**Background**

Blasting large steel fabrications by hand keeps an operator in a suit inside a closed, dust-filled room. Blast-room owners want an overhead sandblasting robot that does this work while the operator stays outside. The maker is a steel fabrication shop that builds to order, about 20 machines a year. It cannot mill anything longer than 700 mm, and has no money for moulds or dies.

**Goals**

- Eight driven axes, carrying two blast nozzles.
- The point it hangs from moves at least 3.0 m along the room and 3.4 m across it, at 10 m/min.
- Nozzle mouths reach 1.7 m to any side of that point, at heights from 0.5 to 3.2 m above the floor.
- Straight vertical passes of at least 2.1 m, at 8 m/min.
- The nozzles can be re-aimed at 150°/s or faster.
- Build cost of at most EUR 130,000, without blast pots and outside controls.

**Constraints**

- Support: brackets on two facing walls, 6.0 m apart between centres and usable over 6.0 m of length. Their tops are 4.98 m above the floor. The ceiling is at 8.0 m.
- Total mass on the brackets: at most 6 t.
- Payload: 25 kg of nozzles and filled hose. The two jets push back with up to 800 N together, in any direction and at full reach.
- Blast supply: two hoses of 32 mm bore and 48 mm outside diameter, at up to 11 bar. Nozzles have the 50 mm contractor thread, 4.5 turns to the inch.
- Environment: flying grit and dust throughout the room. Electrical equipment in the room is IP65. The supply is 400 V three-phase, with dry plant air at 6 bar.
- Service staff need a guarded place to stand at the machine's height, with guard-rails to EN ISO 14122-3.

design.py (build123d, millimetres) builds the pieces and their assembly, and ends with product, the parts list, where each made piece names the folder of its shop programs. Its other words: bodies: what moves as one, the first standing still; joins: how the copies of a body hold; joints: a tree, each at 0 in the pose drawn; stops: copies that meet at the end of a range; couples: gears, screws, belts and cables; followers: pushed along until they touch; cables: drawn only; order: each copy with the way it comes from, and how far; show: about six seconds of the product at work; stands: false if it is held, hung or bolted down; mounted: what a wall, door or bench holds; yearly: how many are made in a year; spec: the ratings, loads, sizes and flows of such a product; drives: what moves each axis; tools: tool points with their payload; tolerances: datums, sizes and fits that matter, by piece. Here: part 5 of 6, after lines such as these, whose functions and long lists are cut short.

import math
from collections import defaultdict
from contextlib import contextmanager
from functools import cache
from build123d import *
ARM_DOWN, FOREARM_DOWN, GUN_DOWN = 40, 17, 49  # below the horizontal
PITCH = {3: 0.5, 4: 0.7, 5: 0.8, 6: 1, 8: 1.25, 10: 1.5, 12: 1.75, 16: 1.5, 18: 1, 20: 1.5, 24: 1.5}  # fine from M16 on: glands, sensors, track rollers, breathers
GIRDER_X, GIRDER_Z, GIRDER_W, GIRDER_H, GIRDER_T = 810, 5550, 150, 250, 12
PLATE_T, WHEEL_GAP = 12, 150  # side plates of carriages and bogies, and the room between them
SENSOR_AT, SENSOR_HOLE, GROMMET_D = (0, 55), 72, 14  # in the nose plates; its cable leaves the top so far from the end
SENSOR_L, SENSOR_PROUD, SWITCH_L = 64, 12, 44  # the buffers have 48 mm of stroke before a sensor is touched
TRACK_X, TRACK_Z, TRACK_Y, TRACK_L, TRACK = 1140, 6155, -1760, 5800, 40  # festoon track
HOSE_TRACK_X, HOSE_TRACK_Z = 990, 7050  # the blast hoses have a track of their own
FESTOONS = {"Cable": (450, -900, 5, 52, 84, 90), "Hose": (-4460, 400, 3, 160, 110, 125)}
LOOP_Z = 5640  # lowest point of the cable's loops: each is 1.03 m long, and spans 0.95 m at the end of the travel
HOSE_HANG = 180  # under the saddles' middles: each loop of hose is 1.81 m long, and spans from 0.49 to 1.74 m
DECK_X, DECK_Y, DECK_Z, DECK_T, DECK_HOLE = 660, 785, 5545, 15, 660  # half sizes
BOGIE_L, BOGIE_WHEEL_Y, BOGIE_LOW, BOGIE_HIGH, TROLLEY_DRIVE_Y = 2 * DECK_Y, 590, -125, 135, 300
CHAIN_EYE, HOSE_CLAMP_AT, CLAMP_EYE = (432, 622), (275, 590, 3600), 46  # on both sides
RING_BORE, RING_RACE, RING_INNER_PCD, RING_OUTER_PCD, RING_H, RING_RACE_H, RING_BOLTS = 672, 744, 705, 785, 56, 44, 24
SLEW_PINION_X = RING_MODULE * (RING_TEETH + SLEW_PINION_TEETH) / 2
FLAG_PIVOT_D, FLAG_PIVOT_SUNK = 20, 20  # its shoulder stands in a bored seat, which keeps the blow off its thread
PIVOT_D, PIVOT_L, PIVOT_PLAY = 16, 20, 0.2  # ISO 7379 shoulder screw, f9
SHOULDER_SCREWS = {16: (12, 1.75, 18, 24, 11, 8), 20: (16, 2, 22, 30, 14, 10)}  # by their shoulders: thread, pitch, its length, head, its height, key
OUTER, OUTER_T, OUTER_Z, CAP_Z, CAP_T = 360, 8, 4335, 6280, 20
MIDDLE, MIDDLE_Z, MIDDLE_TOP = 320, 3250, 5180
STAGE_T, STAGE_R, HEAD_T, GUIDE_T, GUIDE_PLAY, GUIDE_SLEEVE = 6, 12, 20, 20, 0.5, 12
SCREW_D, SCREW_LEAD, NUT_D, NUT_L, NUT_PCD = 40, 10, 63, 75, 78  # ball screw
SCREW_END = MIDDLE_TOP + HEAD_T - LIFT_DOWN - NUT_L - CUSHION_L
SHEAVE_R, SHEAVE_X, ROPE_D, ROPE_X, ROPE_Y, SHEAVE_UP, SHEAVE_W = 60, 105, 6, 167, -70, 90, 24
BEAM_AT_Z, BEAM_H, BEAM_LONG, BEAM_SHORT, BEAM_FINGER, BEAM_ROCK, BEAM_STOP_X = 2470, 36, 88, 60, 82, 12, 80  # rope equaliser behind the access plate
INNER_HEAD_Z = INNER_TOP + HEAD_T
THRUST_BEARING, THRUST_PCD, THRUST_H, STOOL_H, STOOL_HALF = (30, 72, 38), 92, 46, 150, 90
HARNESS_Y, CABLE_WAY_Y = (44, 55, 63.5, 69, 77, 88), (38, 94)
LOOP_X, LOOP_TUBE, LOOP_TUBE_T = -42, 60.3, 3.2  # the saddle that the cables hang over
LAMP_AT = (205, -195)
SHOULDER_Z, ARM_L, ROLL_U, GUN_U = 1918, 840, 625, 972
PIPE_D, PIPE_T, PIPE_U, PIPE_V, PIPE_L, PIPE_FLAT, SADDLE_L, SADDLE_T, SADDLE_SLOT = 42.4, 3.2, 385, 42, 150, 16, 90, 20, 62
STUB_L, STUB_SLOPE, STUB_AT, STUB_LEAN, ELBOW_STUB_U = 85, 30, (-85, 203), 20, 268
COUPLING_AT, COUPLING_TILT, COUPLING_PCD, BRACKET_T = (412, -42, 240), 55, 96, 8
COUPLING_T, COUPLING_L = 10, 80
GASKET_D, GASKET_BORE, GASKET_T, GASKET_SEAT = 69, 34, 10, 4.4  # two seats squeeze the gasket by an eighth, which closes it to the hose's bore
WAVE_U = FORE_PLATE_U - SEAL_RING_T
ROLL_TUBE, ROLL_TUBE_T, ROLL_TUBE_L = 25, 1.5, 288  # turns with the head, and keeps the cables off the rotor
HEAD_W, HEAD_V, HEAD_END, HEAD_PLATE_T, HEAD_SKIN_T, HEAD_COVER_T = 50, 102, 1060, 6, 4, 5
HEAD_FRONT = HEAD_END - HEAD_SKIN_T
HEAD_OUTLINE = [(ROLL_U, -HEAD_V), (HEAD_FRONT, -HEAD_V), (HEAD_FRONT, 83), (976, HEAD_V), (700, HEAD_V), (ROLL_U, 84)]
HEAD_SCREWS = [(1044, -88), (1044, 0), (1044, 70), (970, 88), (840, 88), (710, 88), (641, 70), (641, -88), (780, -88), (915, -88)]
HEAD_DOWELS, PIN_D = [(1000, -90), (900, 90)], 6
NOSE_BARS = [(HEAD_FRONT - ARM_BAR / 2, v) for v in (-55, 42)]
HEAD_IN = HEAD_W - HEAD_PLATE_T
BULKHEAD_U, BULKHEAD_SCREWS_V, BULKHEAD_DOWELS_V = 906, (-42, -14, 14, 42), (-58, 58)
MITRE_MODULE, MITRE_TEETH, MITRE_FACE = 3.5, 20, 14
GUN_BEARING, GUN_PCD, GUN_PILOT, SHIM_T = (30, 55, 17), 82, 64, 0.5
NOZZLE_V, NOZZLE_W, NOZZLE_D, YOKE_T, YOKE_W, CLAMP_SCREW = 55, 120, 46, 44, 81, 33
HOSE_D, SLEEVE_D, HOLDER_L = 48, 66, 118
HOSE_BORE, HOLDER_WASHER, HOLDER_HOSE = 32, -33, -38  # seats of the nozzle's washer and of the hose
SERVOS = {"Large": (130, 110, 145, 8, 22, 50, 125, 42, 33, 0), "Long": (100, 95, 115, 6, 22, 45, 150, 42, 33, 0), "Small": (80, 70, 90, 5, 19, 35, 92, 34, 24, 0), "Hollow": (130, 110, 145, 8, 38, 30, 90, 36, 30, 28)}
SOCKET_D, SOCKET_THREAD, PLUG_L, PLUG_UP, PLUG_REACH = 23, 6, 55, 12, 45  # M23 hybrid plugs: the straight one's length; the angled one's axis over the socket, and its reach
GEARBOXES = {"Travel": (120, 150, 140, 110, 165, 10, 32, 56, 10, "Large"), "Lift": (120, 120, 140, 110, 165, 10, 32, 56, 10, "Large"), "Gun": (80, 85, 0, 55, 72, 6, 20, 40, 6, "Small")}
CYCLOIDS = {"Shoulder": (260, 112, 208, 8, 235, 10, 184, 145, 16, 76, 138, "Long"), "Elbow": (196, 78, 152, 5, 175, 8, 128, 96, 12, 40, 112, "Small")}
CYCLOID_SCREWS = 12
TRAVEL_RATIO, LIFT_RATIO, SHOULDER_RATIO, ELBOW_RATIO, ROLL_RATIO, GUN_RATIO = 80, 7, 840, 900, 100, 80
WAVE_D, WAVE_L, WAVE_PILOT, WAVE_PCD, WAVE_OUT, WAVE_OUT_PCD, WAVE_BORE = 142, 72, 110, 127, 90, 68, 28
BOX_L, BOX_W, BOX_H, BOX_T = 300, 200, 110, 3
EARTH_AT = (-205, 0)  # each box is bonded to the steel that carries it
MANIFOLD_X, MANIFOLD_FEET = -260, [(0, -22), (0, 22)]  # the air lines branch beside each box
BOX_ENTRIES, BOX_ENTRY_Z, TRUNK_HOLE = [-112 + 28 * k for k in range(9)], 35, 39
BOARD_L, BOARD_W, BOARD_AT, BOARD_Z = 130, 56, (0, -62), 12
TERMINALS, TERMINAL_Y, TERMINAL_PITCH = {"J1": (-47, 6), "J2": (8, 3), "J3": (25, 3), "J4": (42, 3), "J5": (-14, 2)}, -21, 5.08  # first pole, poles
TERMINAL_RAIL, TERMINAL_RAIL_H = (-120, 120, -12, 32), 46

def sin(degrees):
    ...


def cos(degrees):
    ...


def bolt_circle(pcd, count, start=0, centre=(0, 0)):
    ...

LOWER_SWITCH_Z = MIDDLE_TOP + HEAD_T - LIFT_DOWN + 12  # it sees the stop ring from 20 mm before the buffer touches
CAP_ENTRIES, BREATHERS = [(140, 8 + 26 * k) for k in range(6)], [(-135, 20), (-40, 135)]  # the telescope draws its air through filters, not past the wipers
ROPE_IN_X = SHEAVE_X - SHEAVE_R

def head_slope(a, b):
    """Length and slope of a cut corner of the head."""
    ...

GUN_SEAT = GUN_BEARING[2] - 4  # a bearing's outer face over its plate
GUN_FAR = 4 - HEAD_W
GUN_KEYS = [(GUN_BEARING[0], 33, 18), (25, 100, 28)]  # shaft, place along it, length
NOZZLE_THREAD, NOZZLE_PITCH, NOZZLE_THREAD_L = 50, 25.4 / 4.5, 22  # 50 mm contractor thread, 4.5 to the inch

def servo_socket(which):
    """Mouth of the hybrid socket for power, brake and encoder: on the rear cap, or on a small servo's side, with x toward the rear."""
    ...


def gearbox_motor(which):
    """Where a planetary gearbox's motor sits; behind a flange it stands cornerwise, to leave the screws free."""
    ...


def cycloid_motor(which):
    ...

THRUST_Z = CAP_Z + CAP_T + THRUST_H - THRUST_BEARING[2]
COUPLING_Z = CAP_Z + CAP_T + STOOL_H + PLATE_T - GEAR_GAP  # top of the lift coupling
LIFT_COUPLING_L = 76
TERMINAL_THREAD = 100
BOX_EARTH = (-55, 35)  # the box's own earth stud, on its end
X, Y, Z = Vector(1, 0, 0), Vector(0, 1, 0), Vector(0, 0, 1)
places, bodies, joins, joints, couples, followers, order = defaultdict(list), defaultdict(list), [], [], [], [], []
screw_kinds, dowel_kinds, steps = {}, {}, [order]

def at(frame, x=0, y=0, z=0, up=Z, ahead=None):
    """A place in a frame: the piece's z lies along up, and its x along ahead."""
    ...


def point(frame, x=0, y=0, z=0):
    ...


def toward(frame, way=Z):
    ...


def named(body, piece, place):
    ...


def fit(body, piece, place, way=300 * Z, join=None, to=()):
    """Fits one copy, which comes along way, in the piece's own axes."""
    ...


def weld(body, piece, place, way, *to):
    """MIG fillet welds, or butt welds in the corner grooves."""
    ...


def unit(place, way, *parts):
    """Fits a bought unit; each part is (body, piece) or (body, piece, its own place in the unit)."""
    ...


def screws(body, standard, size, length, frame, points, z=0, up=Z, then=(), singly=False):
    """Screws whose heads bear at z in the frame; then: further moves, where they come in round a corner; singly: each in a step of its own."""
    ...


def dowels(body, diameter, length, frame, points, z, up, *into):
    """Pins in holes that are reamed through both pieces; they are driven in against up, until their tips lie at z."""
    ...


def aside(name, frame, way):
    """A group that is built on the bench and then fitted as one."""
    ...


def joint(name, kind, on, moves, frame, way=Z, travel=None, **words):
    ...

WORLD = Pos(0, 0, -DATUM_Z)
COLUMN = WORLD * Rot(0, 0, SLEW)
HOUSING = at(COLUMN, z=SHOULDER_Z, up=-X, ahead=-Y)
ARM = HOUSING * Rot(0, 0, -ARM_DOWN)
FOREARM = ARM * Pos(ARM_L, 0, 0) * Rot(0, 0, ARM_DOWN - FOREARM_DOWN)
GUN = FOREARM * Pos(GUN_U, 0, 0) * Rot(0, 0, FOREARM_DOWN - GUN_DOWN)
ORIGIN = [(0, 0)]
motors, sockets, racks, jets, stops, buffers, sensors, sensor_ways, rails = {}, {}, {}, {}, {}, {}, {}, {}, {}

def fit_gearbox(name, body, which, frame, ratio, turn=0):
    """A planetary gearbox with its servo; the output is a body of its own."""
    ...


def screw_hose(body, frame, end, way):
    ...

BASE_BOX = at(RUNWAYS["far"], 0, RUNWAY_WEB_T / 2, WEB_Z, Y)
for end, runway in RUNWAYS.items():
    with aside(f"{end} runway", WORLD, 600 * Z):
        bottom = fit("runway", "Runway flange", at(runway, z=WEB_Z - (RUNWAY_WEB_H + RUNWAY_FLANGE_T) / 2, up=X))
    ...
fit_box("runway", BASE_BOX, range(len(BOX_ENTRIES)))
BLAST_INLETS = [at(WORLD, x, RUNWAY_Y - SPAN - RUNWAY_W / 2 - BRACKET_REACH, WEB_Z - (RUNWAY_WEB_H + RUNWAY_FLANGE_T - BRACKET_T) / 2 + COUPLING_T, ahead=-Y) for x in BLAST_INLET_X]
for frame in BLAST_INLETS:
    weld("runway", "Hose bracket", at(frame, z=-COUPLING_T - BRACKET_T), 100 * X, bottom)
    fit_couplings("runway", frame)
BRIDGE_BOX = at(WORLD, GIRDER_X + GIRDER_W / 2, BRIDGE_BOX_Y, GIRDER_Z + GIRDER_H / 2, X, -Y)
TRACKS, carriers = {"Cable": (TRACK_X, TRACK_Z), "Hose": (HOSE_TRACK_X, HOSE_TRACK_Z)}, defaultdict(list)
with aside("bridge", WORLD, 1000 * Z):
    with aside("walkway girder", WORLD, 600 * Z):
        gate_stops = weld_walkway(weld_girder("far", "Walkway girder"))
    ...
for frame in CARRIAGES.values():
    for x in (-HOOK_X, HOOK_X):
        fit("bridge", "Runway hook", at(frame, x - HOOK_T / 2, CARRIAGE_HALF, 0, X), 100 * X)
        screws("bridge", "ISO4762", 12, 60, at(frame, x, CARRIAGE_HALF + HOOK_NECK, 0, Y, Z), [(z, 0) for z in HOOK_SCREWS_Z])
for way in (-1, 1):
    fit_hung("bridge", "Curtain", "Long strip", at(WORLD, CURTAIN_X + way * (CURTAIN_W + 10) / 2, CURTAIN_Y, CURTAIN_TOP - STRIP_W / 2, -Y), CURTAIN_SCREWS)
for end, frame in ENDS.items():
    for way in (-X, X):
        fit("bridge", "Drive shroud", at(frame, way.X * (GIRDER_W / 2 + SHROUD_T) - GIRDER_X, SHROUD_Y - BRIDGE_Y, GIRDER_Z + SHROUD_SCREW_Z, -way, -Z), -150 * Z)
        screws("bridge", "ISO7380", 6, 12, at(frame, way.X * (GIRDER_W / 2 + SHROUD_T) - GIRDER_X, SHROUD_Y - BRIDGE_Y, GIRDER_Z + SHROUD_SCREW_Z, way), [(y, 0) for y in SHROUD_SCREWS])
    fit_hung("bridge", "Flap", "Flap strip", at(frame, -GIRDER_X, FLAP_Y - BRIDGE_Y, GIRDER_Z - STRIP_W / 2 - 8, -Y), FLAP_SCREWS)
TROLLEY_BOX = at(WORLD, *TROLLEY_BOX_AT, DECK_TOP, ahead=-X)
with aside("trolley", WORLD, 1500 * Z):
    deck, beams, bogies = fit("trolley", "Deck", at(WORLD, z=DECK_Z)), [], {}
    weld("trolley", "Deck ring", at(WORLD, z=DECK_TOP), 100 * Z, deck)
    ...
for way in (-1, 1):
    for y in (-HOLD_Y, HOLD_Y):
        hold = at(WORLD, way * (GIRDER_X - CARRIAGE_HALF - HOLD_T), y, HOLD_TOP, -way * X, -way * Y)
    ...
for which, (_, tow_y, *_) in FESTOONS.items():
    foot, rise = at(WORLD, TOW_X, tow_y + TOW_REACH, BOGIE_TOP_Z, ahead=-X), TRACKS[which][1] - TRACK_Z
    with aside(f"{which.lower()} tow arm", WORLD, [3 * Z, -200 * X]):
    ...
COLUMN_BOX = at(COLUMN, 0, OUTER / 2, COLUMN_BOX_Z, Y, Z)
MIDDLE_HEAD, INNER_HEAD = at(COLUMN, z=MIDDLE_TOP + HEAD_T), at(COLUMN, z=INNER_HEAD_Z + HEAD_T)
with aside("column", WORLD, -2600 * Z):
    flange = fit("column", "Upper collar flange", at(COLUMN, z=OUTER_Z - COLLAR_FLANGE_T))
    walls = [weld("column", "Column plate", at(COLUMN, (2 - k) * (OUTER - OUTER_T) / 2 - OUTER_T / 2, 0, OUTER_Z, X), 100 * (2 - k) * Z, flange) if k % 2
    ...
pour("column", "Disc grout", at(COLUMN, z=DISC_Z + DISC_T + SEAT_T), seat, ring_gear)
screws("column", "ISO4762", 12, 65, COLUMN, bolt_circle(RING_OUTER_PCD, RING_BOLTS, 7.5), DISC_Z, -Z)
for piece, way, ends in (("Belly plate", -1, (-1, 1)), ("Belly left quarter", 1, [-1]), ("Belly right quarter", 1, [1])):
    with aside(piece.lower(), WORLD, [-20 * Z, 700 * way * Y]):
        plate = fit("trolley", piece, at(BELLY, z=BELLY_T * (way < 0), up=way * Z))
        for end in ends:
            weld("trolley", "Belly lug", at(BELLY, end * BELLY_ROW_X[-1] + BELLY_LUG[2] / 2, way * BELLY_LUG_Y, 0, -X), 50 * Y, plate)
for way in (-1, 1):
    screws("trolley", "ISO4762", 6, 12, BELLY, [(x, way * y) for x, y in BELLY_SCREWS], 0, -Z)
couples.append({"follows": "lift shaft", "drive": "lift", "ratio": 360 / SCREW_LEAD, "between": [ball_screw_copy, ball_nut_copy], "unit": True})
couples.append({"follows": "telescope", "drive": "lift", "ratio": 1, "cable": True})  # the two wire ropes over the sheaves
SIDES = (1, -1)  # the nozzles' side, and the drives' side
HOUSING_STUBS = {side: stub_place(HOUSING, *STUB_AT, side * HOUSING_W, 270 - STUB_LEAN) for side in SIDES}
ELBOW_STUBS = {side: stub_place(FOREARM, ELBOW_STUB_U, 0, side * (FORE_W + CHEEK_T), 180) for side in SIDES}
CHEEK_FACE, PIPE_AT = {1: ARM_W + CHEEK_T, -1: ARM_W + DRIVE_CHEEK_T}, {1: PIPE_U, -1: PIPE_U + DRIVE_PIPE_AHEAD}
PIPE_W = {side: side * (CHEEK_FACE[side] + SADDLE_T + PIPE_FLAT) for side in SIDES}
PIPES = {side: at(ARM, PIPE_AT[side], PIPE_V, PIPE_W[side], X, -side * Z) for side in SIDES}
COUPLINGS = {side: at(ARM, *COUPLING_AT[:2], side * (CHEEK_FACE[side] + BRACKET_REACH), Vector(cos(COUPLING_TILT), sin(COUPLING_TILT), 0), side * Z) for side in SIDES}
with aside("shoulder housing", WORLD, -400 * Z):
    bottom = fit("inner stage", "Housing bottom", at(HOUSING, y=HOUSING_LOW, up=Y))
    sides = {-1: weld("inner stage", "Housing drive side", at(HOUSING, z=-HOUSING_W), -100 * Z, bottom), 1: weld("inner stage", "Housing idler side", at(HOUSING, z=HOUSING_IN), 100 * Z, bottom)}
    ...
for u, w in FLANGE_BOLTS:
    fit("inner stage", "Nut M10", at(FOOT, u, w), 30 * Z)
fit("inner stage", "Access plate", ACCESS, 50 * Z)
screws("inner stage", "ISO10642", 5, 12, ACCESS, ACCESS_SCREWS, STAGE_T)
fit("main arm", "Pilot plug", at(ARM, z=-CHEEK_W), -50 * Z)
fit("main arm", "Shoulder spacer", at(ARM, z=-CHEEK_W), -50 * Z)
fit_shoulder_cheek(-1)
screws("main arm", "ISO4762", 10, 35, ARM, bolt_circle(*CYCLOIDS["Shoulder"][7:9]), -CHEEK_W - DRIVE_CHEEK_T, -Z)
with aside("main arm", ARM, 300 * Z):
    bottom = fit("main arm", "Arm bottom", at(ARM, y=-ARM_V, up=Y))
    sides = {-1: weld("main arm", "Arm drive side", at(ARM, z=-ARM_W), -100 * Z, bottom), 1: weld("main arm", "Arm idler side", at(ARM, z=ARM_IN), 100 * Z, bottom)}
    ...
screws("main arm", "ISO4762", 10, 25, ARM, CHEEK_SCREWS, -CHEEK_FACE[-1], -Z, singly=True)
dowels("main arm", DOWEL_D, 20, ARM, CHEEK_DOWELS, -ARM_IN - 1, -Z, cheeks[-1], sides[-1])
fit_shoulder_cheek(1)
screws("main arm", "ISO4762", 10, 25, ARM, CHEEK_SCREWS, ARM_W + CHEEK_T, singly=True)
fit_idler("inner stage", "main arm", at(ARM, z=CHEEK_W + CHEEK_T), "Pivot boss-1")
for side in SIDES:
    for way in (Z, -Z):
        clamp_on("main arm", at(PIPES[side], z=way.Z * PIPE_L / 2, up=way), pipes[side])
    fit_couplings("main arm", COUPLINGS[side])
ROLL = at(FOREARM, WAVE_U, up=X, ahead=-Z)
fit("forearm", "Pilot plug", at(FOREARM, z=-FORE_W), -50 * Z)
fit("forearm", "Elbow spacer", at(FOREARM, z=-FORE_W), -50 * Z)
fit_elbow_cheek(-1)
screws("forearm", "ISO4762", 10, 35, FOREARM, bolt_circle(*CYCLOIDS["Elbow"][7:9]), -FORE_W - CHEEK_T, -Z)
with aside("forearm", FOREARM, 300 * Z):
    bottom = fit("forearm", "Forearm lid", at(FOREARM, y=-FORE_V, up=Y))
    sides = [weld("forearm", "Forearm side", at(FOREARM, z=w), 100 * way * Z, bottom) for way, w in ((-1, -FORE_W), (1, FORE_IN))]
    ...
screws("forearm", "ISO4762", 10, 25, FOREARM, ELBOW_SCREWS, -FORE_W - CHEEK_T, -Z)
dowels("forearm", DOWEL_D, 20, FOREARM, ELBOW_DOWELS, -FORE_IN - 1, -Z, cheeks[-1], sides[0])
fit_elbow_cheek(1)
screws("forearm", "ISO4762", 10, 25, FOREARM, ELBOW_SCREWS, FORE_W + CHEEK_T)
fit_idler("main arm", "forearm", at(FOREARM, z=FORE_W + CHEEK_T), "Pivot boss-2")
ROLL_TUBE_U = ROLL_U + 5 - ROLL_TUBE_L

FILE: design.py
with aside("roll hub", FOREARM, 320 * X):
    hub = fit("head", "Roll hub", at(ROLL, z=4))
    tube = fit("head", "Roll tube", at(FOREARM, ROLL_TUBE_U, up=X), -60 * Z, "glue", hub)
    for u, way in ((ROLL_TUBE_U, -X), (ROLL_TUBE_U + ROLL_TUBE_L, X)):
        fit("head", "Tube bush", at(FOREARM, u, up=way), 20 * Z, "press", tube)
with aside("head box", FOREARM, 100 * X):
    plate = fit("head", "Head far plate", at(FOREARM, z=-HEAD_W))
    rise = head_slope(5, 4)[1]
    strips = [weld("head", "Head bottom", at(FOREARM, y=-HEAD_V, up=Y), -50 * Z, plate), weld("head", "Head back", at(FOREARM, ROLL_U, up=X, ahead=-Z), -50 * Z, plate),
              weld("head", "Head top", at(FOREARM, *HEAD_OUTLINE[5], 0, Vector(sin(rise), -cos(rise), 0), Vector(cos(rise), sin(rise), 0)), -50 * Z, plate)]
    rim = weld("head", "Head rim", at(FOREARM, z=HEAD_IN), 50 * Z, *strips)
screws("head", "ISO4762", 8, 70, ROLL, bolt_circle(WAVE_OUT_PCD, 6), ROLL_U + PLATE_T - WAVE_U)
with aside("head nose", FOREARM, 50 * X):
    nose = fit("head", "Head nose", at(FOREARM, HEAD_FRONT, up=X, ahead=-Z))
    for u, v in NOSE_BARS:
        weld("head", "Nose bar", at(FOREARM, u, v), -50 * X, nose)
for side in SIDES:
    screws("head", "ISO10642", 5, 16, FOREARM, NOSE_BARS, side * HEAD_W, side * Z)
GUN_DRIVE = at(FOREARM, BULKHEAD_U, up=X, ahead=Z)
MESH = 180 / MITRE_TEETH - (FOREARM_DOWN - GUN_DOWN - 180) % (360 / MITRE_TEETH)  # the pinion's turn that brings a gap to the shaft gear's tooth
with aside("gun drive", FOREARM, 150 * Z):
    bulkhead = fit("head", "Gun bulkhead", GUN_DRIVE)
    fit_gearbox("gun drive", "head", "Gun", GUN_DRIVE, GUN_RATIO, -MESH)
    screws("head", "ISO10642", 6, 20, GUN_DRIVE, bolt_circle(GEARBOXES["Gun"][4], 4, 45), PLATE_T)
    MITRE = at(FOREARM, GUN_U, up=-X, ahead=Z) * Rot(0, 0, MESH)
    mitre_pinion = fit("gun drive shaft", "Mitre pinion", MITRE, -60 * Z)
    screws("gun drive shaft", "ISO4026", 5, 10, at(MITRE, -20, 0, 44, -X), ORIGIN)
screws("head", "ISO7380", 6, 16, FOREARM, [(BULKHEAD_U + PLATE_T / 2, v) for v in BULKHEAD_SCREWS_V], -HEAD_W, -Z)
dowels("head", PIN_D, 16, FOREARM, [(BULKHEAD_U + PLATE_T / 2, v) for v in BULKHEAD_DOWELS_V], 16 - HEAD_W, -Z, plate, bulkhead)


def fit_gun_bearing(name, frame, seal):
    with aside(name, frame, 100 * Z):
        housing = fit("head", "Gun bearing housing", frame)
        fit("head", seal, at(frame, z=GUN_SEAT + 1), -50 * Z, "press", housing)
        _, outer = unit(at(frame, z=-4), -50 * Z, ("gun", "Gun bearing inner"), ("head", "Gun bearing outer"))
        joins.append([outer, housing, "press"])
        fit("head", "Gun shim", frame, -50 * Z)
    screws("head", "ISO4762", 5, 16, frame, bolt_circle(GUN_PCD, 4), 8)


def fit_key(diameter, w, length):
    fit("gun", f"Key 8x7x{length}", at(GUN, diameter / 2 - 4, 0, w, X, Z), 20 * Z)


fit_gun_bearing("far gun bearing", at(FOREARM, GUN_U, 0, -HEAD_W, -Z), "End cap")
with aside("gun shaft", GUN, 150 * Z):
    fit("gun", "Gun shaft", GUN)
    fit_key(*GUN_KEYS[0])
    mitre_gear_copy = fit("gun", "Mitre gear", GUN, -150 * Z)
    fit("gun", "Gun spacer", at(GUN, z=GUN_FAR), -100 * Z)
dowels("head", PIN_D, 10, FOREARM, HEAD_DOWELS, HEAD_IN + 0.5, Z, rim)
fit("head", "Head side plate", at(FOREARM, z=HEAD_W), 100 * Z)
screws("head", "ISO7380", 5, 10, FOREARM, HEAD_SCREWS, HEAD_W + HEAD_COVER_T)
fit_gun_bearing("near gun bearing", at(FOREARM, GUN_U, 0, HEAD_W + HEAD_COVER_T), "Gun seal")
fit_key(*GUN_KEYS[1])
YOKE = at(GUN, up=X)
yoke = fit("gun", "Gun yoke", YOKE, 80 * Y)
fit("gun", "Yoke washer", at(GUN, z=NOZZLE_W - 0.5), 30 * Z)
screws("gun", "ISO4762", 6, 16, GUN, ORIGIN, NOZZLE_W + 3.5)
NOZZLES = {side: at(GUN, -YOKE_T / 2 - 3, side * NOZZLE_V, NOZZLE_W, X, Z) for side in SIDES}
for side, frame in NOZZLES.items():
    with aside(f"{'upper' if side > 0 else 'lower'} nozzle", GUN, 100 * Z):
        fit("gun", "Nozzle holder", frame)
        fit("gun", "Nozzle washer", at(frame, z=HOLDER_WASHER), 50 * Z)
        jet = fit("gun", "Nozzle", frame, 50 * Z)
        screw_hose("gun", frame, HOLDER_HOSE, -1)
    fit("gun", "Nozzle clamp", at(YOKE, side * NOZZLE_V, NOZZLE_W), 50 * Y, "clamp", jet)
    screws("gun", "ISO4762", 6, 30, GUN, [(0, side * NOZZLE_V + way * CLAMP_SCREW) for way in SIDES], NOZZLE_W + 16)
joint("gun", "hinge", "head", "gun", GUN, Z, [GUN_DOWN - FOREARM_DOWN - 135, GUN_DOWN - FOREARM_DOWN + 135])
couples.append({"follows": "gun drive shaft", "drive": "gun", "ratio": 1, "between": [mitre_pinion, mitre_gear_copy]})
TOOL = point(GUN, 95, 0, NOZZLE_W)


def hang_chain(piece, start, end, across, *eyes):
    copy = named("trolley", piece, Location(Plane(start, (end - start).cross(across).cross(end - start), end - start)))
    order.append({"put": [copy], "in_place": "opened"})
    joins.extend([copy, eye, "linked"] for eye in eyes)
    return (end - start).length


HOSE_CLAMPS, clamps = {side: at(WORLD, -side * HOSE_CLAMP_AT[0], *HOSE_CLAMP_AT[1:]) for side in SIDES}, []
for side, frame in HOSE_CLAMPS.items():
    under_deck = at(WORLD, -side * CHAIN_EYE[0], CHAIN_EYE[1], DECK_Z, -Z, Y)
    eye = fit("trolley", "Eye bolt", under_deck, 30 * Z)
    clamps.append(fit("trolley", "Hose clamp", frame, 100 * Y))
    HANGER_CHAIN_L = hang_chain("Hanger chain", Vector(point(under_deck, z=37.6)), Vector(point(frame, 0, -CLAMP_EYE, 5.6)), X, eye, clamps[-1])
CROSS_CHAIN_L = hang_chain("Cross chain", *[Vector(point(frame, side * (CLAMP_EYE + 5.8))) for side, frame in HOSE_CLAMPS.items()], Y, *clamps)

# ================================================================ cables and hoses
# Rails, from the cabinet outside the room; its servo amplifiers, safety relay and stop buttons are left out:
#   400 V 3~ motor phases, 5 A rated and 15 A peak each, on 1.5 mm2 cores;
#   24 V DC 10 A for the nine brakes (0.8 A each, 7.2 A in all), switched by the safety relay.  A stop removes torque (STO) and drops every brake;
#   24 V DC 2 A with its 0 V for sensors and lamp (0.3 A in all), through every trunk to J1 of the sensor board in the bridge, trolley and column boxes;
#   dry air at 6 bar from the plant to the filter-regulator by the base box. A 10 mm tube beside the trunks feeds a manifold at each box, and 6 mm tubes go on
#   to the six rack jets and down the telescope. That one lets out in the head, and the air finds its way back through the sealed links, against the dust.
# Each servo has one hybrid cable (phases, earth, brake pair, encoder pair) from a junction box to its M23 plug, and its own amplifier channel:
#   base box - runway trunk - bridge box: both bridge servos; the two bridge sensors on J2 and J3;
#   bridge box - festoon trunk - trolley box: trolley and slew servos; the two trolley sensors on J2 and J3;
#   trolley box - twist trunk - column box: lift servo, and down the telescope the shoulder, elbow, roll and gun servos;
#   the lift's top sensor on J2, its lower switch on J3, the rope switch on J4 and the lamp on J5.
# J1 of each board takes the three signals back to inputs of the cabinet, and brings its lamp output, all against the same 0 V.
# The trunks' earth cores end on the boxes, whose straps bond runway, bridge, trolley and column; the motors' earth cores bond the arm's links.
# The ultrasonic sensors switch 30 mm before a buffer touches. The blast valves are on the pots outside the room, and shut on a stop.
# Cables are tied to the steel every 300 mm, and to their saddles; the ties are left out
cables = []


def on(body, frame, *spots):
    """Points of a cable; a fourth item is its direction there."""
    return [(body, point(frame, *spot[:3]), toward(frame, spot[3].normalized()) if len(spot) > 3 else None) for spot in spots]


def cable(diameter, finish, *runs):
    spots = [spot for run in runs for spot in run]
    through = []
    for k, (body, here, way) in enumerate(spots):
        before, after = Vector(spots[max(k - 1, 0)][1]), Vector(spots[min(k + 1, len(spots) - 1)][1])
        mean = sum((leg.normalized() for leg in (Vector(here) - before, after - Vector(here)) if leg.length), Vector())
        through.append([body, here, way or [round(c, 4) for c in mean.normalized()]])
    cables.append({"d": diameter, "finish": finish, "through": through})


def backward(run):
    return [(body, here, way and [-c for c in way]) for body, here, way in run[::-1]]


def from_box(body, box, entry):
    x = BOX_ENTRIES[entry]
    return on(body, box, (x, TERMINAL_RAIL[3], BOX_ENTRY_Z, Y), (x, BOX_W / 2 + 12, BOX_ENTRY_Z, Y))


def trunk_from(body, box, end, y=0, z=0):
    return on(body, box, (end * 125, 10 + y, 60 + z, end * X), (end * (BOX_L / 2 + 16), 10 + y, 60 + z, end * X))


def to_motor(body, name, lead=20):
    return on(body, sockets[name], (0, 0, -lead, Z), (0, 0, 5, Z))


def from_sensor(body, frame):
    return on(body, frame, (0, 0, 4 - SENSOR_L, -Z), (0, 16, -SENSOR_PROUD - SENSOR_HOLE, Y))


def from_manifold(body, box, way, offset=0):
    """From a port on its end (-X) or on its top (Z)."""
    port = Vector(MANIFOLD_X, offset, 16) + way * 12
    return on(body, box, (*port, way), (*(port + way * 20), way))


def to_jet(body, frame):
    return on(body, frame, (36, 0, 9.5, -X), (13, 0, 9.5, -X))


def beside(run, shift):
    """The same run, moved over: a line that is strapped to a trunk."""
    return [(body, [round(c, 3) for c in Vector(here) + shift], way) for body, here, way in run]


def festoon(which, across, diameter, hang):
    """From the end clamp to the towed carrier, over every saddle; hang is how far the loops sink under the saddles' middles."""
    fixed_y, tow_y, loops, radius, _, drop = FESTOONS[which]
    way, pitch, bend, run = math.copysign(1, tow_y - fixed_y), abs(tow_y - fixed_y) / loops, radius + diameter / 2 + 3, []
    for k, (body, frame, _) in enumerate(carriers[which]):
        middle, slope = -drop - radius, 90 if pitch < 5 * bend else 35
        for turn in (-slope, 0, slope):
            run += on(body, frame, (across, way * bend * sin(turn), middle + bend * cos(turn), way * cos(turn) * Y - sin(turn) * Z))
        if k < loops:
            dip = pitch / 2 - bend
            run += on(body, frame, *[(across, way * bend, middle - hang + dip, -Z), (across, way * pitch / 2, middle - hang, way * Y), (across, way * (pitch - bend), middle - hang + dip, Z)] if slope == 90 else [(across, way * pitch / 2, middle - hang, way * Y)])
    return run


BLACK, ORANGE, GREY, BLUE = "black rubber", "orange plastic", "grey plastic", "blue plastic"
SERVO_D, SENSOR_D, AIR_D, MAIN_AIR_D, CONDUIT_D = 10, 5, 6, 10, 42
RUNWAY_TRUNK_D, FESTOON_TRUNK_D, TWIST_TRUNK_D = 38, 18, 30  # composite cables: one for nine servos, three side by side for seven, one for five
BOXES = {"runway": BASE_BOX, "bridge": BRIDGE_BOX, "trolley": TROLLEY_BOX, "column": COLUMN_BOX}
for body, box in BOXES.items():
    cable(6, "#9fbf2a plastic", on(body, box, (EARTH_AT[0], -24, 4, -Y), (-BOX_L / 2 - 5, *BOX_EARTH, X)))  # earth strap
    for name in {"runway": [], "column": TERMINALS}.get(body, ["J1", "J2", "J3"]):
        first, poles = TERMINALS[name]
        x, y = BOARD_AT[0] - first - TERMINAL_PITCH * (poles - 1) / 2, BOARD_AT[1] - TERMINAL_Y
        cable(SENSOR_D, GREY, on(body, box, (x, TERMINAL_RAIL[2], 24, -Y), (x, y + 2, BOARD_Z + 6, -Y)))
for side in SIDES:  # two wire ropes of 21 kN each double the lift's stroke; a swaged button hangs each under its anchor
    cable(ROPE_D, "steel", on("column", COLUMN, (side * ROPE_X, ROPE_Y, OUTER_Z - 6, Z)), on("middle stage", MIDDLE_HEAD, (side * (SHEAVE_X + SHEAVE_R), ROPE_Y, SHEAVE_UP, Z), (side * SHEAVE_X, ROPE_Y, SHEAVE_UP + SHEAVE_R, -side * X), (side * ROPE_IN_X, ROPE_Y, SHEAVE_UP, -Z)),
          on("inner stage", INNER_HEAD, (side * ROPE_IN_X, ROPE_Y, 0, -Z)), on("equaliser", TERMINALS_AT[side], (0, 0, TERMINAL_THREAD / 2 + 12, -Z)))
    cable(11, "steel", on("column", COLUMN, (side * ROPE_X, ROPE_Y, OUTER_Z - 24, Z), (side * ROPE_X, ROPE_Y, OUTER_Z, Z)))

# Trunks, each with its air line
loop = [*on("runway", WORLD, (900, 1720, 5080), (700, 1780, 4300, -Z)), *on("bridge", WORLD, (400, 1780, 3900, -X), (100, 1780, 4300, Z), (100, 1750, 5550, Z), (300, 1560, 5750), (700, 1490, 5740, X))]
cable(RUNWAY_TRUNK_D, BLACK, trunk_from("runway", BASE_BOX, -1), on("runway", BASE_BOX, (-380, 15, 130)), loop, on("bridge", WORLD, (980, 1400, 5745), (1000, 1130, 5670, -Y)), backward(trunk_from("bridge", BRIDGE_BOX, -1)))
cable(MAIN_AIR_D, BLUE, from_manifold("runway", BASE_BOX, -X), beside(loop[:5], -25 * Y), on("bridge", WORLD, (300, 1535, 5750), (700, 1465, 5740, X), (955, 1385, 5735), (930, 1150, 5680, -Y)), backward(from_manifold("bridge", BRIDGE_BOX, -X)))
CABLE_HANG = TRACK_Z - FESTOONS["Cable"][5] - FESTOONS["Cable"][3] - LOOP_Z
tow = on("trolley", WORLD, (TRACK_X, -964, 5860, -Z), (1060, -1090, 5740), (965, -1150, 5900, Z), (930, -1030, 6130), (760, -850, 6180, -X), (560, -660, 6150), (330, -610, 5760))
for k, (across, strand) in enumerate(zip((32, 13, -13), bolt_circle(20.8, 3))):
    cable(FESTOON_TRUNK_D, BLACK, trunk_from("bridge", BRIDGE_BOX, 1, *strand), on("bridge", WORLD, (1030, 400 + 19 * k, 5660), (TRACK_X + across - 20, 460 + 10 * k, 5720), (TRACK_X + across, 514, 5860, Z)),
          festoon("Cable", across, FESTOON_TRUNK_D, CABLE_HANG), beside(tow[:1], across * X), beside(tow[1:], 19 * k * Y), backward(trunk_from("trolley", TROLLEY_BOX, -1, *strand)))
cable(MAIN_AIR_D, BLUE, from_manifold("bridge", BRIDGE_BOX, Z, 8), on("bridge", WORLD, (1020, 900, 5720), (1090, 600, 5740), (TRACK_X - 29, 510, 5860, Z)), festoon("Cable", -29, MAIN_AIR_D, CABLE_HANG),
      beside(tow[:1], -29 * X), beside(tow[1:], 53 * Y), on("trolley", WORLD, (120, -560, 5590)), backward(from_manifold("trolley", TROLLEY_BOX, -X)))
twist = [*on("trolley", WORLD, (-600, -400, 5830, Y), (-600, 300, 5800, Y), (-400, 520, 5800), (-150, 620, 5880), (-45, 655, 6100, Z), (-45, 690, 6350, Z), (-45, 690, 7050, Z), (-45, 550, 7200, -Y), (-45, 150, 7200, -Y), (-40, 0, 7050, -Z)), *on("column", COLUMN, (0, 130, 6880), (10, 240, 6600, -Z))]
cable(TWIST_TRUNK_D, BLACK, trunk_from("trolley", TROLLEY_BOX, 1), on("trolley", WORLD, (-556, -593, 5712, Z)), twist, backward(trunk_from("column", COLUMN_BOX, 1)))
cable(MAIN_AIR_D, BLUE, from_manifold("trolley", TROLLEY_BOX, Z, 8), on("trolley", WORLD, (-150, -560, 5720), (-500, -520, 5760)), beside(twist, -21 * X), on("column", COLUMN, (-120, 230, 6300, -Z), (-120, 215, 5850, -Z), (-60, 198, 5750, X)), backward(from_manifold("column", COLUMN_BOX, -X)))
for which, sag in (("Cable", 390), ("Hose", 290)):
    fixed_y, tow_y, _, radius = FESTOONS[which][:4]
    way = math.copysign(1, tow_y - fixed_y)
    for (body, frame, _), (next_body, next_frame, _) in zip(carriers[which], carriers[which][1:]):
        half = abs(next_frame.position.Y - frame.position.Y) / 2
        cable(4, "steel", on(body, frame, (0, way * (radius + 13), -70, way * (Y * half / 2) - Z * sag), (0, way * half, -70 - sag, way * Y)), on(next_body, next_frame, (0, -way * (radius + 13), -70, way * (Y * half / 2) + Z * sag)))

# Bridge
far_run = on("bridge", WORLD, (880, 1180, 5530), (700, 1250, 5530, -X), (-500, 1250, 5530, -X))
cable(SERVO_D, ORANGE, from_box("bridge", BRIDGE_BOX, 0), on("bridge", WORLD, (920, 900, 5510)), far_run, on("bridge", WORLD, (-640, 1100, 5510, -Y), (-640, 780, 5480, -Y), (-725, 690, 5460, -X), (-810, 780, 5458, Y)), to_motor("bridge", "far drive"))
cable(SERVO_D, ORANGE, from_box("bridge", BRIDGE_BOX, 8), on("bridge", WORLD, (915, 470, 5510), (892, 200, 5558, -Y), (892, -3450, 5558, -Y), (904, -3660, 5552, -Y), (880, -3765, 5490), (810, -3850, 5458, -Y)), to_motor("bridge", "near drive"))
for k in range(2):
    lane = 7 * k
    cable(AIR_D, BLUE, from_manifold("bridge", BRIDGE_BOX, Z, -2 - lane), on("bridge", WORLD, (960, 990, 5620 + lane), (930, 1060, 5535 - lane)), beside(far_run, -(9 + lane) * Z),
          on("bridge", WORLD, *[(-700, 1296, 5535), (-870, 1298, 5535, -X)] if k else [(-630, 1290, 5500)]), to_jet("bridge", sorted(jets["far drive"], key=lambda jet: -jet.position.X)[k]))
    cable(AIR_D, BLUE, from_manifold("bridge", BRIDGE_BOX, -X, 9 - 18 * k), on("bridge", WORLD, (950, 1035, 5640 + lane), (1012, 900, 5590 + lane), (1012, 560, 5590 + lane, -Y), (889, 100, 5700 + lane, -Y), (889, -4250, 5700 + lane, -Y), (897 + lane, -4348, 5610, -Z),
                                                                               *[(860, -4350, 5536, -X), (750, -4350, 5536, -X)] * k), to_jet("bridge", sorted(jets["near drive"], key=lambda jet: -jet.position.X)[k]))
cable(SENSOR_D, GREY, from_sensor("bridge", sensors["far", -1]), on("bridge", WORLD, (-1178, 1475, 5720, Z), (-1130, 1450, 5740), (-900, 1430, 5720, X), (900, 1430, 5720, X), (1010, 1380, 5720), (1010, 1200, 5560), (940, 850, 5520)), backward(from_box("bridge", BRIDGE_BOX, 1)))
cable(SENSOR_D, GREY, from_sensor("bridge", sensors["far", 1]), on("bridge", WORLD, (1178, 1475, 5720, Z), (1150, 1440, 5750), (1030, 1360, 5715), (1020, 1200, 5550), (940, 820, 5510)), backward(from_box("bridge", BRIDGE_BOX, 2)))

# Trolley
cable(SERVO_D, ORANGE, from_box("trolley", TROLLEY_BOX, 0), on("trolley", WORLD, (-150, -745, 5630), (-50, -680, 5740), (130, -440, 5880), (205, -TROLLEY_DRIVE_Y - 30, 5898)), to_motor("trolley", "trolley drive"))
cable(SERVO_D, ORANGE, from_box("trolley", TROLLEY_BOX, 1), on("trolley", WORLD, (-200, -750, 5650), (-50, -660, 5780), (380, -420, 6070), (SLEW_PINION_X, -80, 6090)), to_motor("trolley", "slew drive"))
cable(SENSOR_D, GREY, from_sensor("trolley", sensors["Rack girder", 1]), on("trolley", WORLD, (GIRDER_X, SENSOR_HOLE - DECK_Y, 6092, Z), (770, -700, 6125), (650, -660, 6060), (300, -700, 5750), (-200, -765, 5660)), backward(from_box("trolley", TROLLEY_BOX, 2)))
cable(SENSOR_D, GREY, from_sensor("trolley", sensors["Rack girder", -1]), on("trolley", WORLD, (GIRDER_X, DECK_Y - SENSOR_HOLE, 6092, Z), (790, 700, 6120), (750, 600, 6092, -Y), (750, -560, 6092, -Y), (660, -640, 6070), (300, -690, 5770), (-230, -745, 5690)), backward(from_box("trolley", TROLLEY_BOX, 3)))
for k, jet in enumerate(sorted(jets["trolley drive"], key=lambda jet: jet.position.Y)):
    cable(AIR_D, BLUE, from_manifold("trolley", TROLLEY_BOX, Z, -7 * k - 2), on("trolley", WORLD, (100, -530 + 7 * k, 5720), (560, -470 + 7 * k, 5900 + 20 * k), *[(680, -420, 5940)] if k == 0 else [(690, -380, 5990), (705, -250, 5990, Y)]), to_jet("trolley", jet))

# Column
cable(SERVO_D, ORANGE, from_box("column", COLUMN_BOX, 3), on("column", COLUMN, (235, 225, 6130), (245, 160, 6450, Z), (140, 40, 6860), (50, 0, 6925, -X)), to_motor("column", "lift"))
cable(SENSOR_D, GREY, from_box("column", COLUMN_BOX, 2), on("column", COLUMN, (215, 190, 6070), (200, -20, 6250), (190, -100, 6320), (100, -130, 6340), (-60, -130, 6370), (-100, -95, 6400)), on("column", LIFT_SENSOR, (0, 0, -SENSOR_L - 15, Z), (0, 0, 4 - SENSOR_L, Z)))
cable(SENSOR_D, GREY, from_box("column", COLUMN_BOX, 0), on("column", COLUMN, (190, 200, 5900), (188, 80, 5700), (186, 70, 5590, -Z), (186, 20, 5450, -Z), (188, 0, 5300, -Z), (190, -100, 4600), (LAMP_AT[0], -140, 4400), (LAMP_AT[0], LAMP_AT[1] + 22, OUTER_Z + 22, -Y)))
cable(SENSOR_D, GREY, from_box("column", COLUMN_BOX, 1), on("column", COLUMN, (150, 225, 5940), (70, 190, 5800), (30, 186, 5500, -Z), (20, 186, 5200, -Z), (0, 235, LOWER_SWITCH_Z + 80), (0, 258, LOWER_SWITCH_Z + 22, -Z)), on("column", LOWER_SWITCH, (0, 0, -SWITCH_L - 20, Z), (0, 0, 4 - SWITCH_L, Z)))


def down_the_column(k):
    """From the column box through the cap, in a hanging loop inside the inner stage, and down to its foot. The third is the air line."""
    y, (cap_x, cap_y), top_z = HARNESS_Y[k], CAP_ENTRIES[k], INNER_HEAD_Z + HEAD_T / 2
    loop_r = (LOOP_TUBE + SERVO_D) / 2 + 1
    source = from_box("column", COLUMN_BOX, 8 - k + (k > 2)) if k != 2 else [*from_manifold("column", COLUMN_BOX, Z), *on("column", COLUMN, (120, 250, 5850), (215, 235, 6000))]
    return [*source, *on("column", COLUMN, (200 + 9 * k, 205 - 3 * k, 6265 - 10 * k), (200 + 9 * k, 110 + 12 * k, 6360), (cap_x + 38, cap_y + 8, 6410 - 4 * k), (cap_x, cap_y, CAP_Z + 46, -Z), (cap_x, cap_y, CAP_Z - 10, -Z)),
            *on("middle stage", COLUMN, (82, y, MIDDLE_TOP + 150, -Z), (82, y, MIDDLE_TOP - 20, -Z)),
            *on("inner stage", COLUMN, (80, y, top_z + 20, -Z), (80, y, 3850, -Z), (38, y, 3808, -X), (-4, y, 3850, Z), (LOOP_X + loop_r, y, top_z, Z), (LOOP_X, y, top_z + loop_r, -X), (LOOP_X - loop_r, y, top_z, -Z), (-80, y, 2600, -Z))]


def conduit_run(side, first, v=0):
    """From the housing over the shoulder, or on from the arm over the elbow; v sets a cable off the conduit's middle."""
    ahead, out = PIPE_AT[side] - PIPE_U, CHEEK_FACE[side] - CHEEK_FACE[1]
    if first:
        return [*on("inner stage", HOUSING_STUBS[side], (0, side * v, STUB_L, Z)), *on("inner stage", HOUSING, (-112 + v, 40, side * 196), (-50 + v / 2, -32 + v, side * 198)),
                *on("main arm", ARM, (160 + ahead, 10 + v, side * (180 + out))), *on("main arm", PIPES[side], (0, side * v, -PIPE_L / 2, Z))]
    return [*on("main arm", PIPES[side], (0, side * v, PIPE_L / 2, Z)), *on("main arm", ARM, (530 + ahead, 10 + v, side * (138 + out)), (610 + ahead, -55 + v, side * (165 + out)), (745, -60 + v, side * 192)),
            *on("forearm", FOREARM, (60, -15 + v, side * 182)), *on("forearm", ELBOW_STUBS[side], (0, side * v, STUB_L, -Z))]


def out_of_the_housing(side, v, x):
    return [*on("inner stage", COLUMN, (x, 80 + v, 2330)), *on("inner stage", HOUSING_STUBS[side], (0, side * v, -50, Z))]


def through_the_roll_tube(side, v, w):
    return [*on("forearm", ELBOW_STUBS[side], (0, side * v, -20, -Z)), *on("forearm", FOREARM, (298, v, side * 54, -0.25 * X - side * Z), (292, v / 2, side * 27 + w, 0.1 * X - side * Z), (325, 0, w, X), (ROLL_TUBE_U, 0, w, X)), *on("head", FOREARM, (ROLL_U + 6, 0, w, X))]


cable(SERVO_D, ORANGE, down_the_column(0), on("inner stage", COLUMN, (-55, 12, 2450)), to_motor("inner stage", "shoulder"))
cable(SERVO_D, ORANGE, down_the_column(1), out_of_the_housing(-1, -6, 55), conduit_run(-1, True, -6), on("main arm", ARM, (PIPE_AT[-1] - 40, PIPE_V, PIPE_W[-1], X), (PIPE_AT[-1] + 10, PIPE_V, -93, X + 1.2 * Z), (PIPE_U + 70, PIPE_V - 25, -25), (540, -50, 20)), to_motor("main arm", "elbow"))
cable(AIR_D, BLUE, down_the_column(2), out_of_the_housing(-1, 6, 55), conduit_run(-1, True, 6), conduit_run(-1, False, 6), through_the_roll_tube(-1, 6, -5.5), on("head", FOREARM, (670, 22, -8, X)))

cable(SENSOR_D, GREY, down_the_column(3), on("inner stage", COLUMN, (0, 65, 2500), (BEAM_FINGER - 20, 50, BEAM_AT_Z)), on("inner stage", ROPE_SWITCH, (0, 0, -SWITCH_L - 20, Z), (0, 0, 4 - SWITCH_L, Z)))
cable(SERVO_D, ORANGE, down_the_column(4), out_of_the_housing(1, -6, -60), conduit_run(1, True, -6), conduit_run(1, False, -6), on("forearm", ELBOW_STUBS[1], (0, -6, -20, -Z)),
      on("forearm", FOREARM, (301, -11, 58, -Z - 0.2 * Y), (270, -25, 27, -X - 0.3 * Y), (235, -30, 18, -X), (203, 3, 8, Y)), to_motor("forearm", "roll", 38))
cable(SERVO_D, ORANGE, down_the_column(5), out_of_the_housing(1, 6, -60), conduit_run(1, True, 6), conduit_run(1, False, 6), through_the_roll_tube(1, 6, 3), on("head", FOREARM, (661, -30, 2, -Y)), to_motor("head", "gun drive", 24))
for side in SIDES:
    cable(CONDUIT_D, BLACK, conduit_run(side, True))
    cable(CONDUIT_D, BLACK, conduit_run(side, False))


def hose_from(body, frame):
    return on(body, frame, (0, 0, GASKET_SEAT + 1, Z), (0, 0, COUPLING_L + 10, Z))


def hose_into_holder(side):
    return on("gun", NOZZLES[side], (0, 0, -HOLDER_L - 10, Z), (0, 0, HOLDER_HOSE, Z))


def coupling_end(side, way):
    return at(COUPLINGS[side], up=way * Z)


def supply_hose(side, *over_the_trolley):
    """From its inlet in a hanging loop outside the near runway, along the festoon, and over the trolley to the deck."""
    x, y, inlet = HOSE_TRACK_X - side * 29, -4960, at(BLAST_INLETS[side > 0], up=-Z)
    cable(HOSE_D, BLACK, hose_from("runway", inlet), on("runway", WORLD, (1850, y + 70, 3600 + 60 * side, -X)), on("bridge", WORLD, (x, y, 5200, Z), (x, y + 130, 6300)), festoon("Hose", -side * 29, HOSE_D, HOSE_HANG),
          on("trolley", WORLD, *over_the_trolley), backward(hose_from("trolley", DECK_COUPLINGS[side > 0])))
    ring = [(26 * cos(turn), 26 * sin(turn), 250, Y * cos(turn) - X * sin(turn)) for turn in (225, 315, 45, 135)]
    cable(3, "steel", on("runway", inlet, (-90, 0, COUPLING_T + BRACKET_T, Z), (-60, -5, 200), *ring, (-27, 0, 244, -Y)))  # whip check


supply_hose(1, (930, 700, 6640), (720, 720, 6360), (440, 660, 6170), (350, 655, 5900, -Z))
supply_hose(-1, (990, 760, 6580), (800, 700, 6270), (500, 540, 6200, -X), (0, 540, 6200, -X), (-280, 600, 6130), (-350, 655, 5880, -Z))
INLETS = [at(frame, up=-Z) for frame in DECK_COUPLINGS]
cable(HOSE_D, BLACK, hose_from("trolley", INLETS[0]), on("trolley", WORLD, (-355, 650, 4845), (-325, 620, 4170)), on("trolley", HOSE_CLAMPS[1], (0, 0, 30, -Z), (0, 0, -30, -Z)), on("trolley", WORLD, (-260, 560, 2990), (-270, 520, 2075)),
      on("inner stage", WORLD, (-290, 480, 1400), (-295, 335, 1060, -Y), (-290, 130, 1270)), backward(hose_from("main arm", coupling_end(1, -1))))
cable(HOSE_D, BLACK, hose_from("trolley", INLETS[1]), on("trolley", WORLD, (345, 650, 4845), (320, 620, 4170)), on("trolley", HOSE_CLAMPS[-1], (0, 0, 30, -Z), (0, 0, -30, -Z)), on("trolley", WORLD, (205, 560, 2315)), on("inner stage", WORLD, (150, 520, 1775), (130, 470, 1395), (190, 300, 1125, -Y), (190, 90, 1330)), backward(hose_from("main arm", coupling_end(-1, -1))))
cable(HOSE_D, BLACK, hose_from("main arm", coupling_end(1, 1)), on("main arm", COLUMN, (-260, -560, 1635), (-255, -715, 1525), (-230, -760, 1355)), on("forearm", COLUMN, (-205, -720, 1160), (-245, -735, 975), (-310, -885, 890), (-335, -1055, 960), (-285, -1165, 1100), (-185, -1260, 1215)), on("gun", COLUMN, (-125, -1400, 1275)), hose_into_holder(1))
cable(HOSE_D, BLACK, hose_from("main arm", coupling_end(-1, 1)), on("main arm", COLUMN, (230, -560, 1590), (245, -665, 1440)), on("forearm", COLUMN, (260, -665, 1250), (245, -630, 1060), (160, -650, 895), (15, -750, 830), (-105, -885, 880), (-155, -1020, 1000), (-145, -1150, 1110)), on("gun", COLUMN, (-125, -1300, 1190)), hose_into_holder(-1))

# ================================================================ pieces
PAINT, DARK, BEAM, ZINC, BRIGHT = "#f2570a paint", "#14171f paint", "#6f7b88 paint", "zinc steel", "steel"
S235, S355, C45 = "mild steel S235", "structural steel S355", "steel C45"
MADE = {
    (S355, BEAM): ["Runway flange", "Runway top flange", "Runway web", "Runway rib", "Rail clip"],
    (S355, BRIGHT): ["Runway rail", "Girder rail", "Rack bar", "Hold-down bar"],
    (S355, PAINT): ["End stop", "Carriage side", "Carriage top", "Carriage bottom", "Carriage nose", "Runway hook", "Walkway girder", "Rack girder", "Girder end plate", "Drive bracket", "Deck", "Deck ring", "Flag base", "Stop flag",
                    "Upright", "Deck stringer", "Deck stiffener", "Cross beam", "Bogie side", "Bogie top", "Bogie nose", "Hold-down pad", "Hold-down plate", "Column plate", "Column front plate", "Column back plate", "Column disc",
                    "Disc ring", "Slew lug", "Gusset", "Column cap", "Stool leg", "Stool top", "Stop pad", "Rope anchor", "Upper collar flange", "Lower collar flange", "Upper roller lug", "Lower roller lug", "Housing idler side",
                    "Housing drive side", "Housing back", "Housing bottom", "Housing flange", "Shoulder stub", "Elbow stub", "Pivot boss", "Shoulder idler cheek", "Shoulder drive cheek", "Arm idler side", "Arm drive side",
                    "Arm top", "Arm bottom", "Arm root plate", "Elbow idler cheek", "Elbow drive cheek", "Forearm side", "Forearm lid", "Forearm front", "Head far plate", "Head rim", "Head back", "Head bottom", "Head nose",
                    "Head side plate", "Gun yoke", "Nozzle clamp"],
    (S235, PAINT): ["Girder pad", "Outrigger", "Grating bar", "Walkway post", "Handrail", "Toe board", "End rail", "End toe board", "Track arm", "Track post", "Track bracket", "Hose track bracket", "Tow foot", "Tow post", "Tow arm",
                    "Curtain hanger", "Curtain bar", "Long strip", "Flap strip", "Flap bar", "Front skirt", "Side skirt", "Belly ledge", "Belly plate", "Belly left quarter", "Belly right quarter", "Belly lug", "Cable mast",
                    "Mast arm", "Column hatch", "Upper collar floor", "Upper collar wall", "Upper collar corner", "Upper wiper frame", "Lower collar floor", "Lower collar wall", "Lower collar corner", "Lower wiper frame",
                    "Stop bar", "Service cover", "Neck cover", "Neck rib", "Hood", "Hood frame", "Hood top", "Hood bottom", "Conduit stub", "Conduit pipe", "Pipe saddle", "Arm end cover", "Cover bar", "Arm hatch",
                    "Hose bracket", "Forearm cover", "Head top", "Nose bar"],
    (S355, DARK): ["Middle stage", "Inner stage", "Inner stage foot", "Access frame", "Access plate", "Foot flange", "Middle head", "Inner cap", "Inner head", "Sheave lug", "Buffer post", "Stop ring", "Cable saddle", "Equaliser bracket"],
    (S235, DARK): ["Neck strip", "Screw guard"],
    ("steel DC01", BRIGHT): ["Gun shim"],
    (S235, "#dcdedb paint"): ["Drive shroud"],
    (S235, ZINC): ["End washer", "Yoke washer", "Stub washer", "Thrust cover", "Shoulder spacer", "Elbow spacer", "Gun bulkhead"],
    (S355, ZINC): ["Equaliser"],
    (C45, ZINC): ["Wheel cover", "Axle spacer", "Thrust housing", "Screw collar", "Pilot plug", "Seal ring", "Roll hub", "Gun bearing housing", "Gun spacer"],
    ("stainless steel 304", BRIGHT): ["Roll tube"],
    ("alloy steel 42CrMo4", "blackened steel"): ["Wheel", "Axle", "Travel pinion", "Slew pinion", "Gun shaft"],
    ("aluminium 6061-T6", "aluminium"): ["Hose coupling", "Nozzle holder"],
    ("acetal (POM)", "white plastic"): ["Middle guide", "Inner guide"],
    ("rubber NR", "#d6d3cc rubber"): ["Curtain", "Flap", "Apron"],
    ("rubber NR", BLACK): ["Coupling gasket"],
    ("rubber NBR", BLACK): ["Upper wiper", "Lower wiper"],
    ("FR4", "green"): ["Sensor board"],
}
OWN = Location()  # a piece's own coordinates


def thread(male, size, start, end, pitch=None):
    return {"male": male, "d": size, "pitch": pitch or PITCH[size], "from": list(start), "to": list(end)}


def tapped_in(frame, points, size, z0, z1):
    return [thread(False, size, point(frame, x, y, z0), point(frame, x, y, z1)) for x, y in points]


def motor_threads(which, frame):
    return tapped_in(frame, bolt_circle(SERVOS[which][2], 4, 45), SERVOS[which][3], 0, 12)


def shoulder_thread(diameter):
    size, pitch, reach = SHOULDER_SCREWS[diameter][:3]
    return [thread(True, size, (0, 0, 0), (0, 0, -reach), pitch)]


def bought(name, finish, grams=None, threads=None, material="steel"):
    return {"bought": name, "finish": finish, "material": material, **({"grams": grams} if grams else {}), **({"threads": threads} if threads else {})}


pieces = {name: {"folder": name.lower().replace(" ", "_").replace("-", "_"), "material": material, "finish": finish} for (material, finish), names in MADE.items() for name in names}
pieces["Nozzle holder"]["threads"] = [thread(False, NOZZLE_THREAD, (0, 0, 0), (0, 0, -24), NOZZLE_PITCH)]
pieces.update({name: {"bought": f"{standard} M{size}x{length}"} for name, (standard, size, length) in screw_kinds.items()})
pieces.update({name: {"bought": f"ISO2338 {diameter}x{length}"} for name, (diameter, length) in dowel_kinds.items()})
for which, name, grams in (("Large", "AC servo motor 400 V 1.5 kW 4.8 Nm 3000 rpm, 130 frame", (5200, 2000, 1300, 400)), ("Small", "AC servo motor 400 V 0.75 kW 2.4 Nm 3000 rpm, 80 frame", (1900, 600, 600, 200)),
                           ("Long", "AC servo motor 400 V 2 kW 6.4 Nm 3000 rpm, 100 frame", (4600, 1600, 1100, 300)), ("Hollow", "hollow-shaft AC servo motor 400 V 1 kW 3.2 Nm 3000 rpm, 130 frame", (3800, 1500, 1100, 350))):
    for part, mass, finish in zip(("stator", "rotor", "brake", "encoder"), grams, ("black paint", BRIGHT, "dark grey paint", "#b0281e plastic")):
        pieces[f"{which} servo {part}"] = bought(f"{name}, with 24 V holding brake, absolute encoder and thermal protector", finish, mass)
    socket = servo_socket(which)
    pieces[f"{which} servo {'stator' if which == 'Small' else 'encoder'}"]["threads"] = [thread(True, SOCKET_D, point(socket), point(socket, z=-8), 1)]
for which, name, grams in (("Travel", f"planetary gearbox size 140, {TRAVEL_RATIO}:1, 450 Nm", (8000, 3800, 300)), ("Lift", f"planetary gearbox size 140, {LIFT_RATIO}:1, 300 Nm", (6500, 2700, 300)), ("Gun", f"planetary gearbox size 80, {GUN_RATIO}:1, 110 Nm", (1900, 700, 150))):
    *_, flange, _, pcd, size, _, reach, _, motor = GEARBOXES[which]
    pieces[f"{which} gearbox case"] = bought(name, "dark grey paint", grams[0], motor_threads(motor, gearbox_motor(which)) + ([] if flange else tapped_in(OWN, bolt_circle(pcd, 4, 45), size, 0, -12)))
    pieces[f"{which} gearbox output"] = bought(name, BRIGHT, grams[1], tapped_in(OWN, ORIGIN, 10, reach, reach - 24) if flange else None)
    pieces[f"{which} gearbox input"] = bought(name, BRIGHT, grams[2])
for which, name, grams in (("Shoulder", f"right-angle cycloidal reducer size 320, {SHOULDER_RATIO}:1, 3600 Nm, sealed", (20000, 16000, 500)), ("Elbow", f"right-angle cycloidal reducer size 160, {ELBOW_RATIO}:1, 1570 Nm, sealed", (8000, 6500, 300))):
    _, _, _, pilot_l, pcd, size, _, out_pcd, count, _, _, motor = CYCLOIDS[which]
    pieces[f"{which} reducer case"] = bought(name, "dark grey paint", grams[0], motor_threads(motor, cycloid_motor(which)) + tapped_in(OWN, bolt_circle(pcd, CYCLOID_SCREWS, 15), size, 0, 20))
    pieces[f"{which} reducer output"] = bought(name, BRIGHT, grams[1], tapped_in(OWN, bolt_circle(out_pcd, count), 10, -pilot_l, 22 - pilot_l))
    pieces[f"{which} reducer input"] = bought(name, BRIGHT, grams[2])
for which, name in (("Wheel", "double-row angular-contact bearing 3208-2RS"), ("Thrust", "ball screw support bearing ZKLN 3072-2RS"), ("Idler", "ball bearing 6007-2RS"), ("Gun", "tapered roller bearing 32006")):
    pieces.update({f"{which} bearing {ring}": bought(name, BRIGHT) for ring in ("inner", "outer")})
WAVE, RING, BALL_SCREW = f"hollow strain wave reducer size 32, {ROLL_RATIO}:1, 178 Nm, with crossed-roller bearing", "four-point ball slewing ring 744, sealed, outer teeth m6 z138", f"ball screw {SCREW_D} x {SCREW_LEAD} with flange nut"
BOX, GATE = "junction box 300 x 200 x 110 IP65 with terminal rail and glands", "self-closing safety gate 560 x 660 with middle rail and spring hinge, EN ISO 14122-3"
pieces.update({
    "Roll reducer case": bought(WAVE, "dark grey paint", 3300, motor_threads("Hollow", Pos(0, 0, -WAVE_L)) + tapped_in(OWN, bolt_circle(WAVE_PCD, 8, 22.5), 6, 0, -14)),
    "Roll reducer output": bought(WAVE, BRIGHT, 1500, tapped_in(OWN, bolt_circle(WAVE_OUT_PCD, 6), 8, 4, -14)),
    "Roll reducer input": bought(WAVE, BRIGHT, 300),
    "Slewing ring inner": bought(RING, "blackened steel", None, tapped_in(OWN, bolt_circle(RING_INNER_PCD, RING_BOLTS, 7.5), 12, 0, -24)),
    "Slewing ring gear": bought(RING, "blackened steel", None, tapped_in(OWN, bolt_circle(RING_OUTER_PCD, RING_BOLTS, 7.5), 12, -RING_H, 24 - RING_H)),
    "Rack": bought("rack module 4, 40 x 40, hardened, in butted lengths", "blackened steel"),
    "Ball screw": bought(BALL_SCREW, BRIGHT, None, [thread(True, 30, (0, 0, THRUST_BEARING[2]), (0, 0, COUPLING_Z - LIFT_COUPLING_L - THRUST_Z), 1.5), thread(False, 16, (0, 0, SCREW_END - THRUST_Z), (0, 0, SCREW_END - THRUST_Z + 34), 2)]),
    "Screw cushion": bought("cellular polyurethane ring buffer 63 x 39 x 40", "#e0c060 rubber", 45, material="rubber"),
    "Breather": bought("breather filter M24 x 1.5, 10 um", "black plastic", 70, [thread(True, 24, (0, 0, 0), (0, 0, -12))], "PA6"),
    "V-ring": bought("V-ring seal profile NBR, spliced to 830", BLACK, material="rubber NBR"),
    "Deck grout": bought("steel-filled epoxy grout for slewing rings", "grey plastic", 650, material="epoxy"),
    "Disc grout": bought("steel-filled epoxy grout for slewing rings", "grey plastic", 800, material="epoxy"),
    "Shoulder screw": bought("shoulder screw ISO 7379 16 x 20, M12", "blackened steel", None, shoulder_thread(PIVOT_D)),
    "Flag pivot": bought("shoulder screw ISO 7379 20 x 40, M16", "blackened steel", None, shoulder_thread(FLAG_PIVOT_D)),
    "Ball nut": bought(BALL_SCREW, BRIGHT),
    "Lock nut": bought("bearing lock nut ZM30 M30x1.5, with locking screws", BRIGHT, None, [thread(False, 30, (0, 0, 0), (0, 0, 12), 1.5)]),
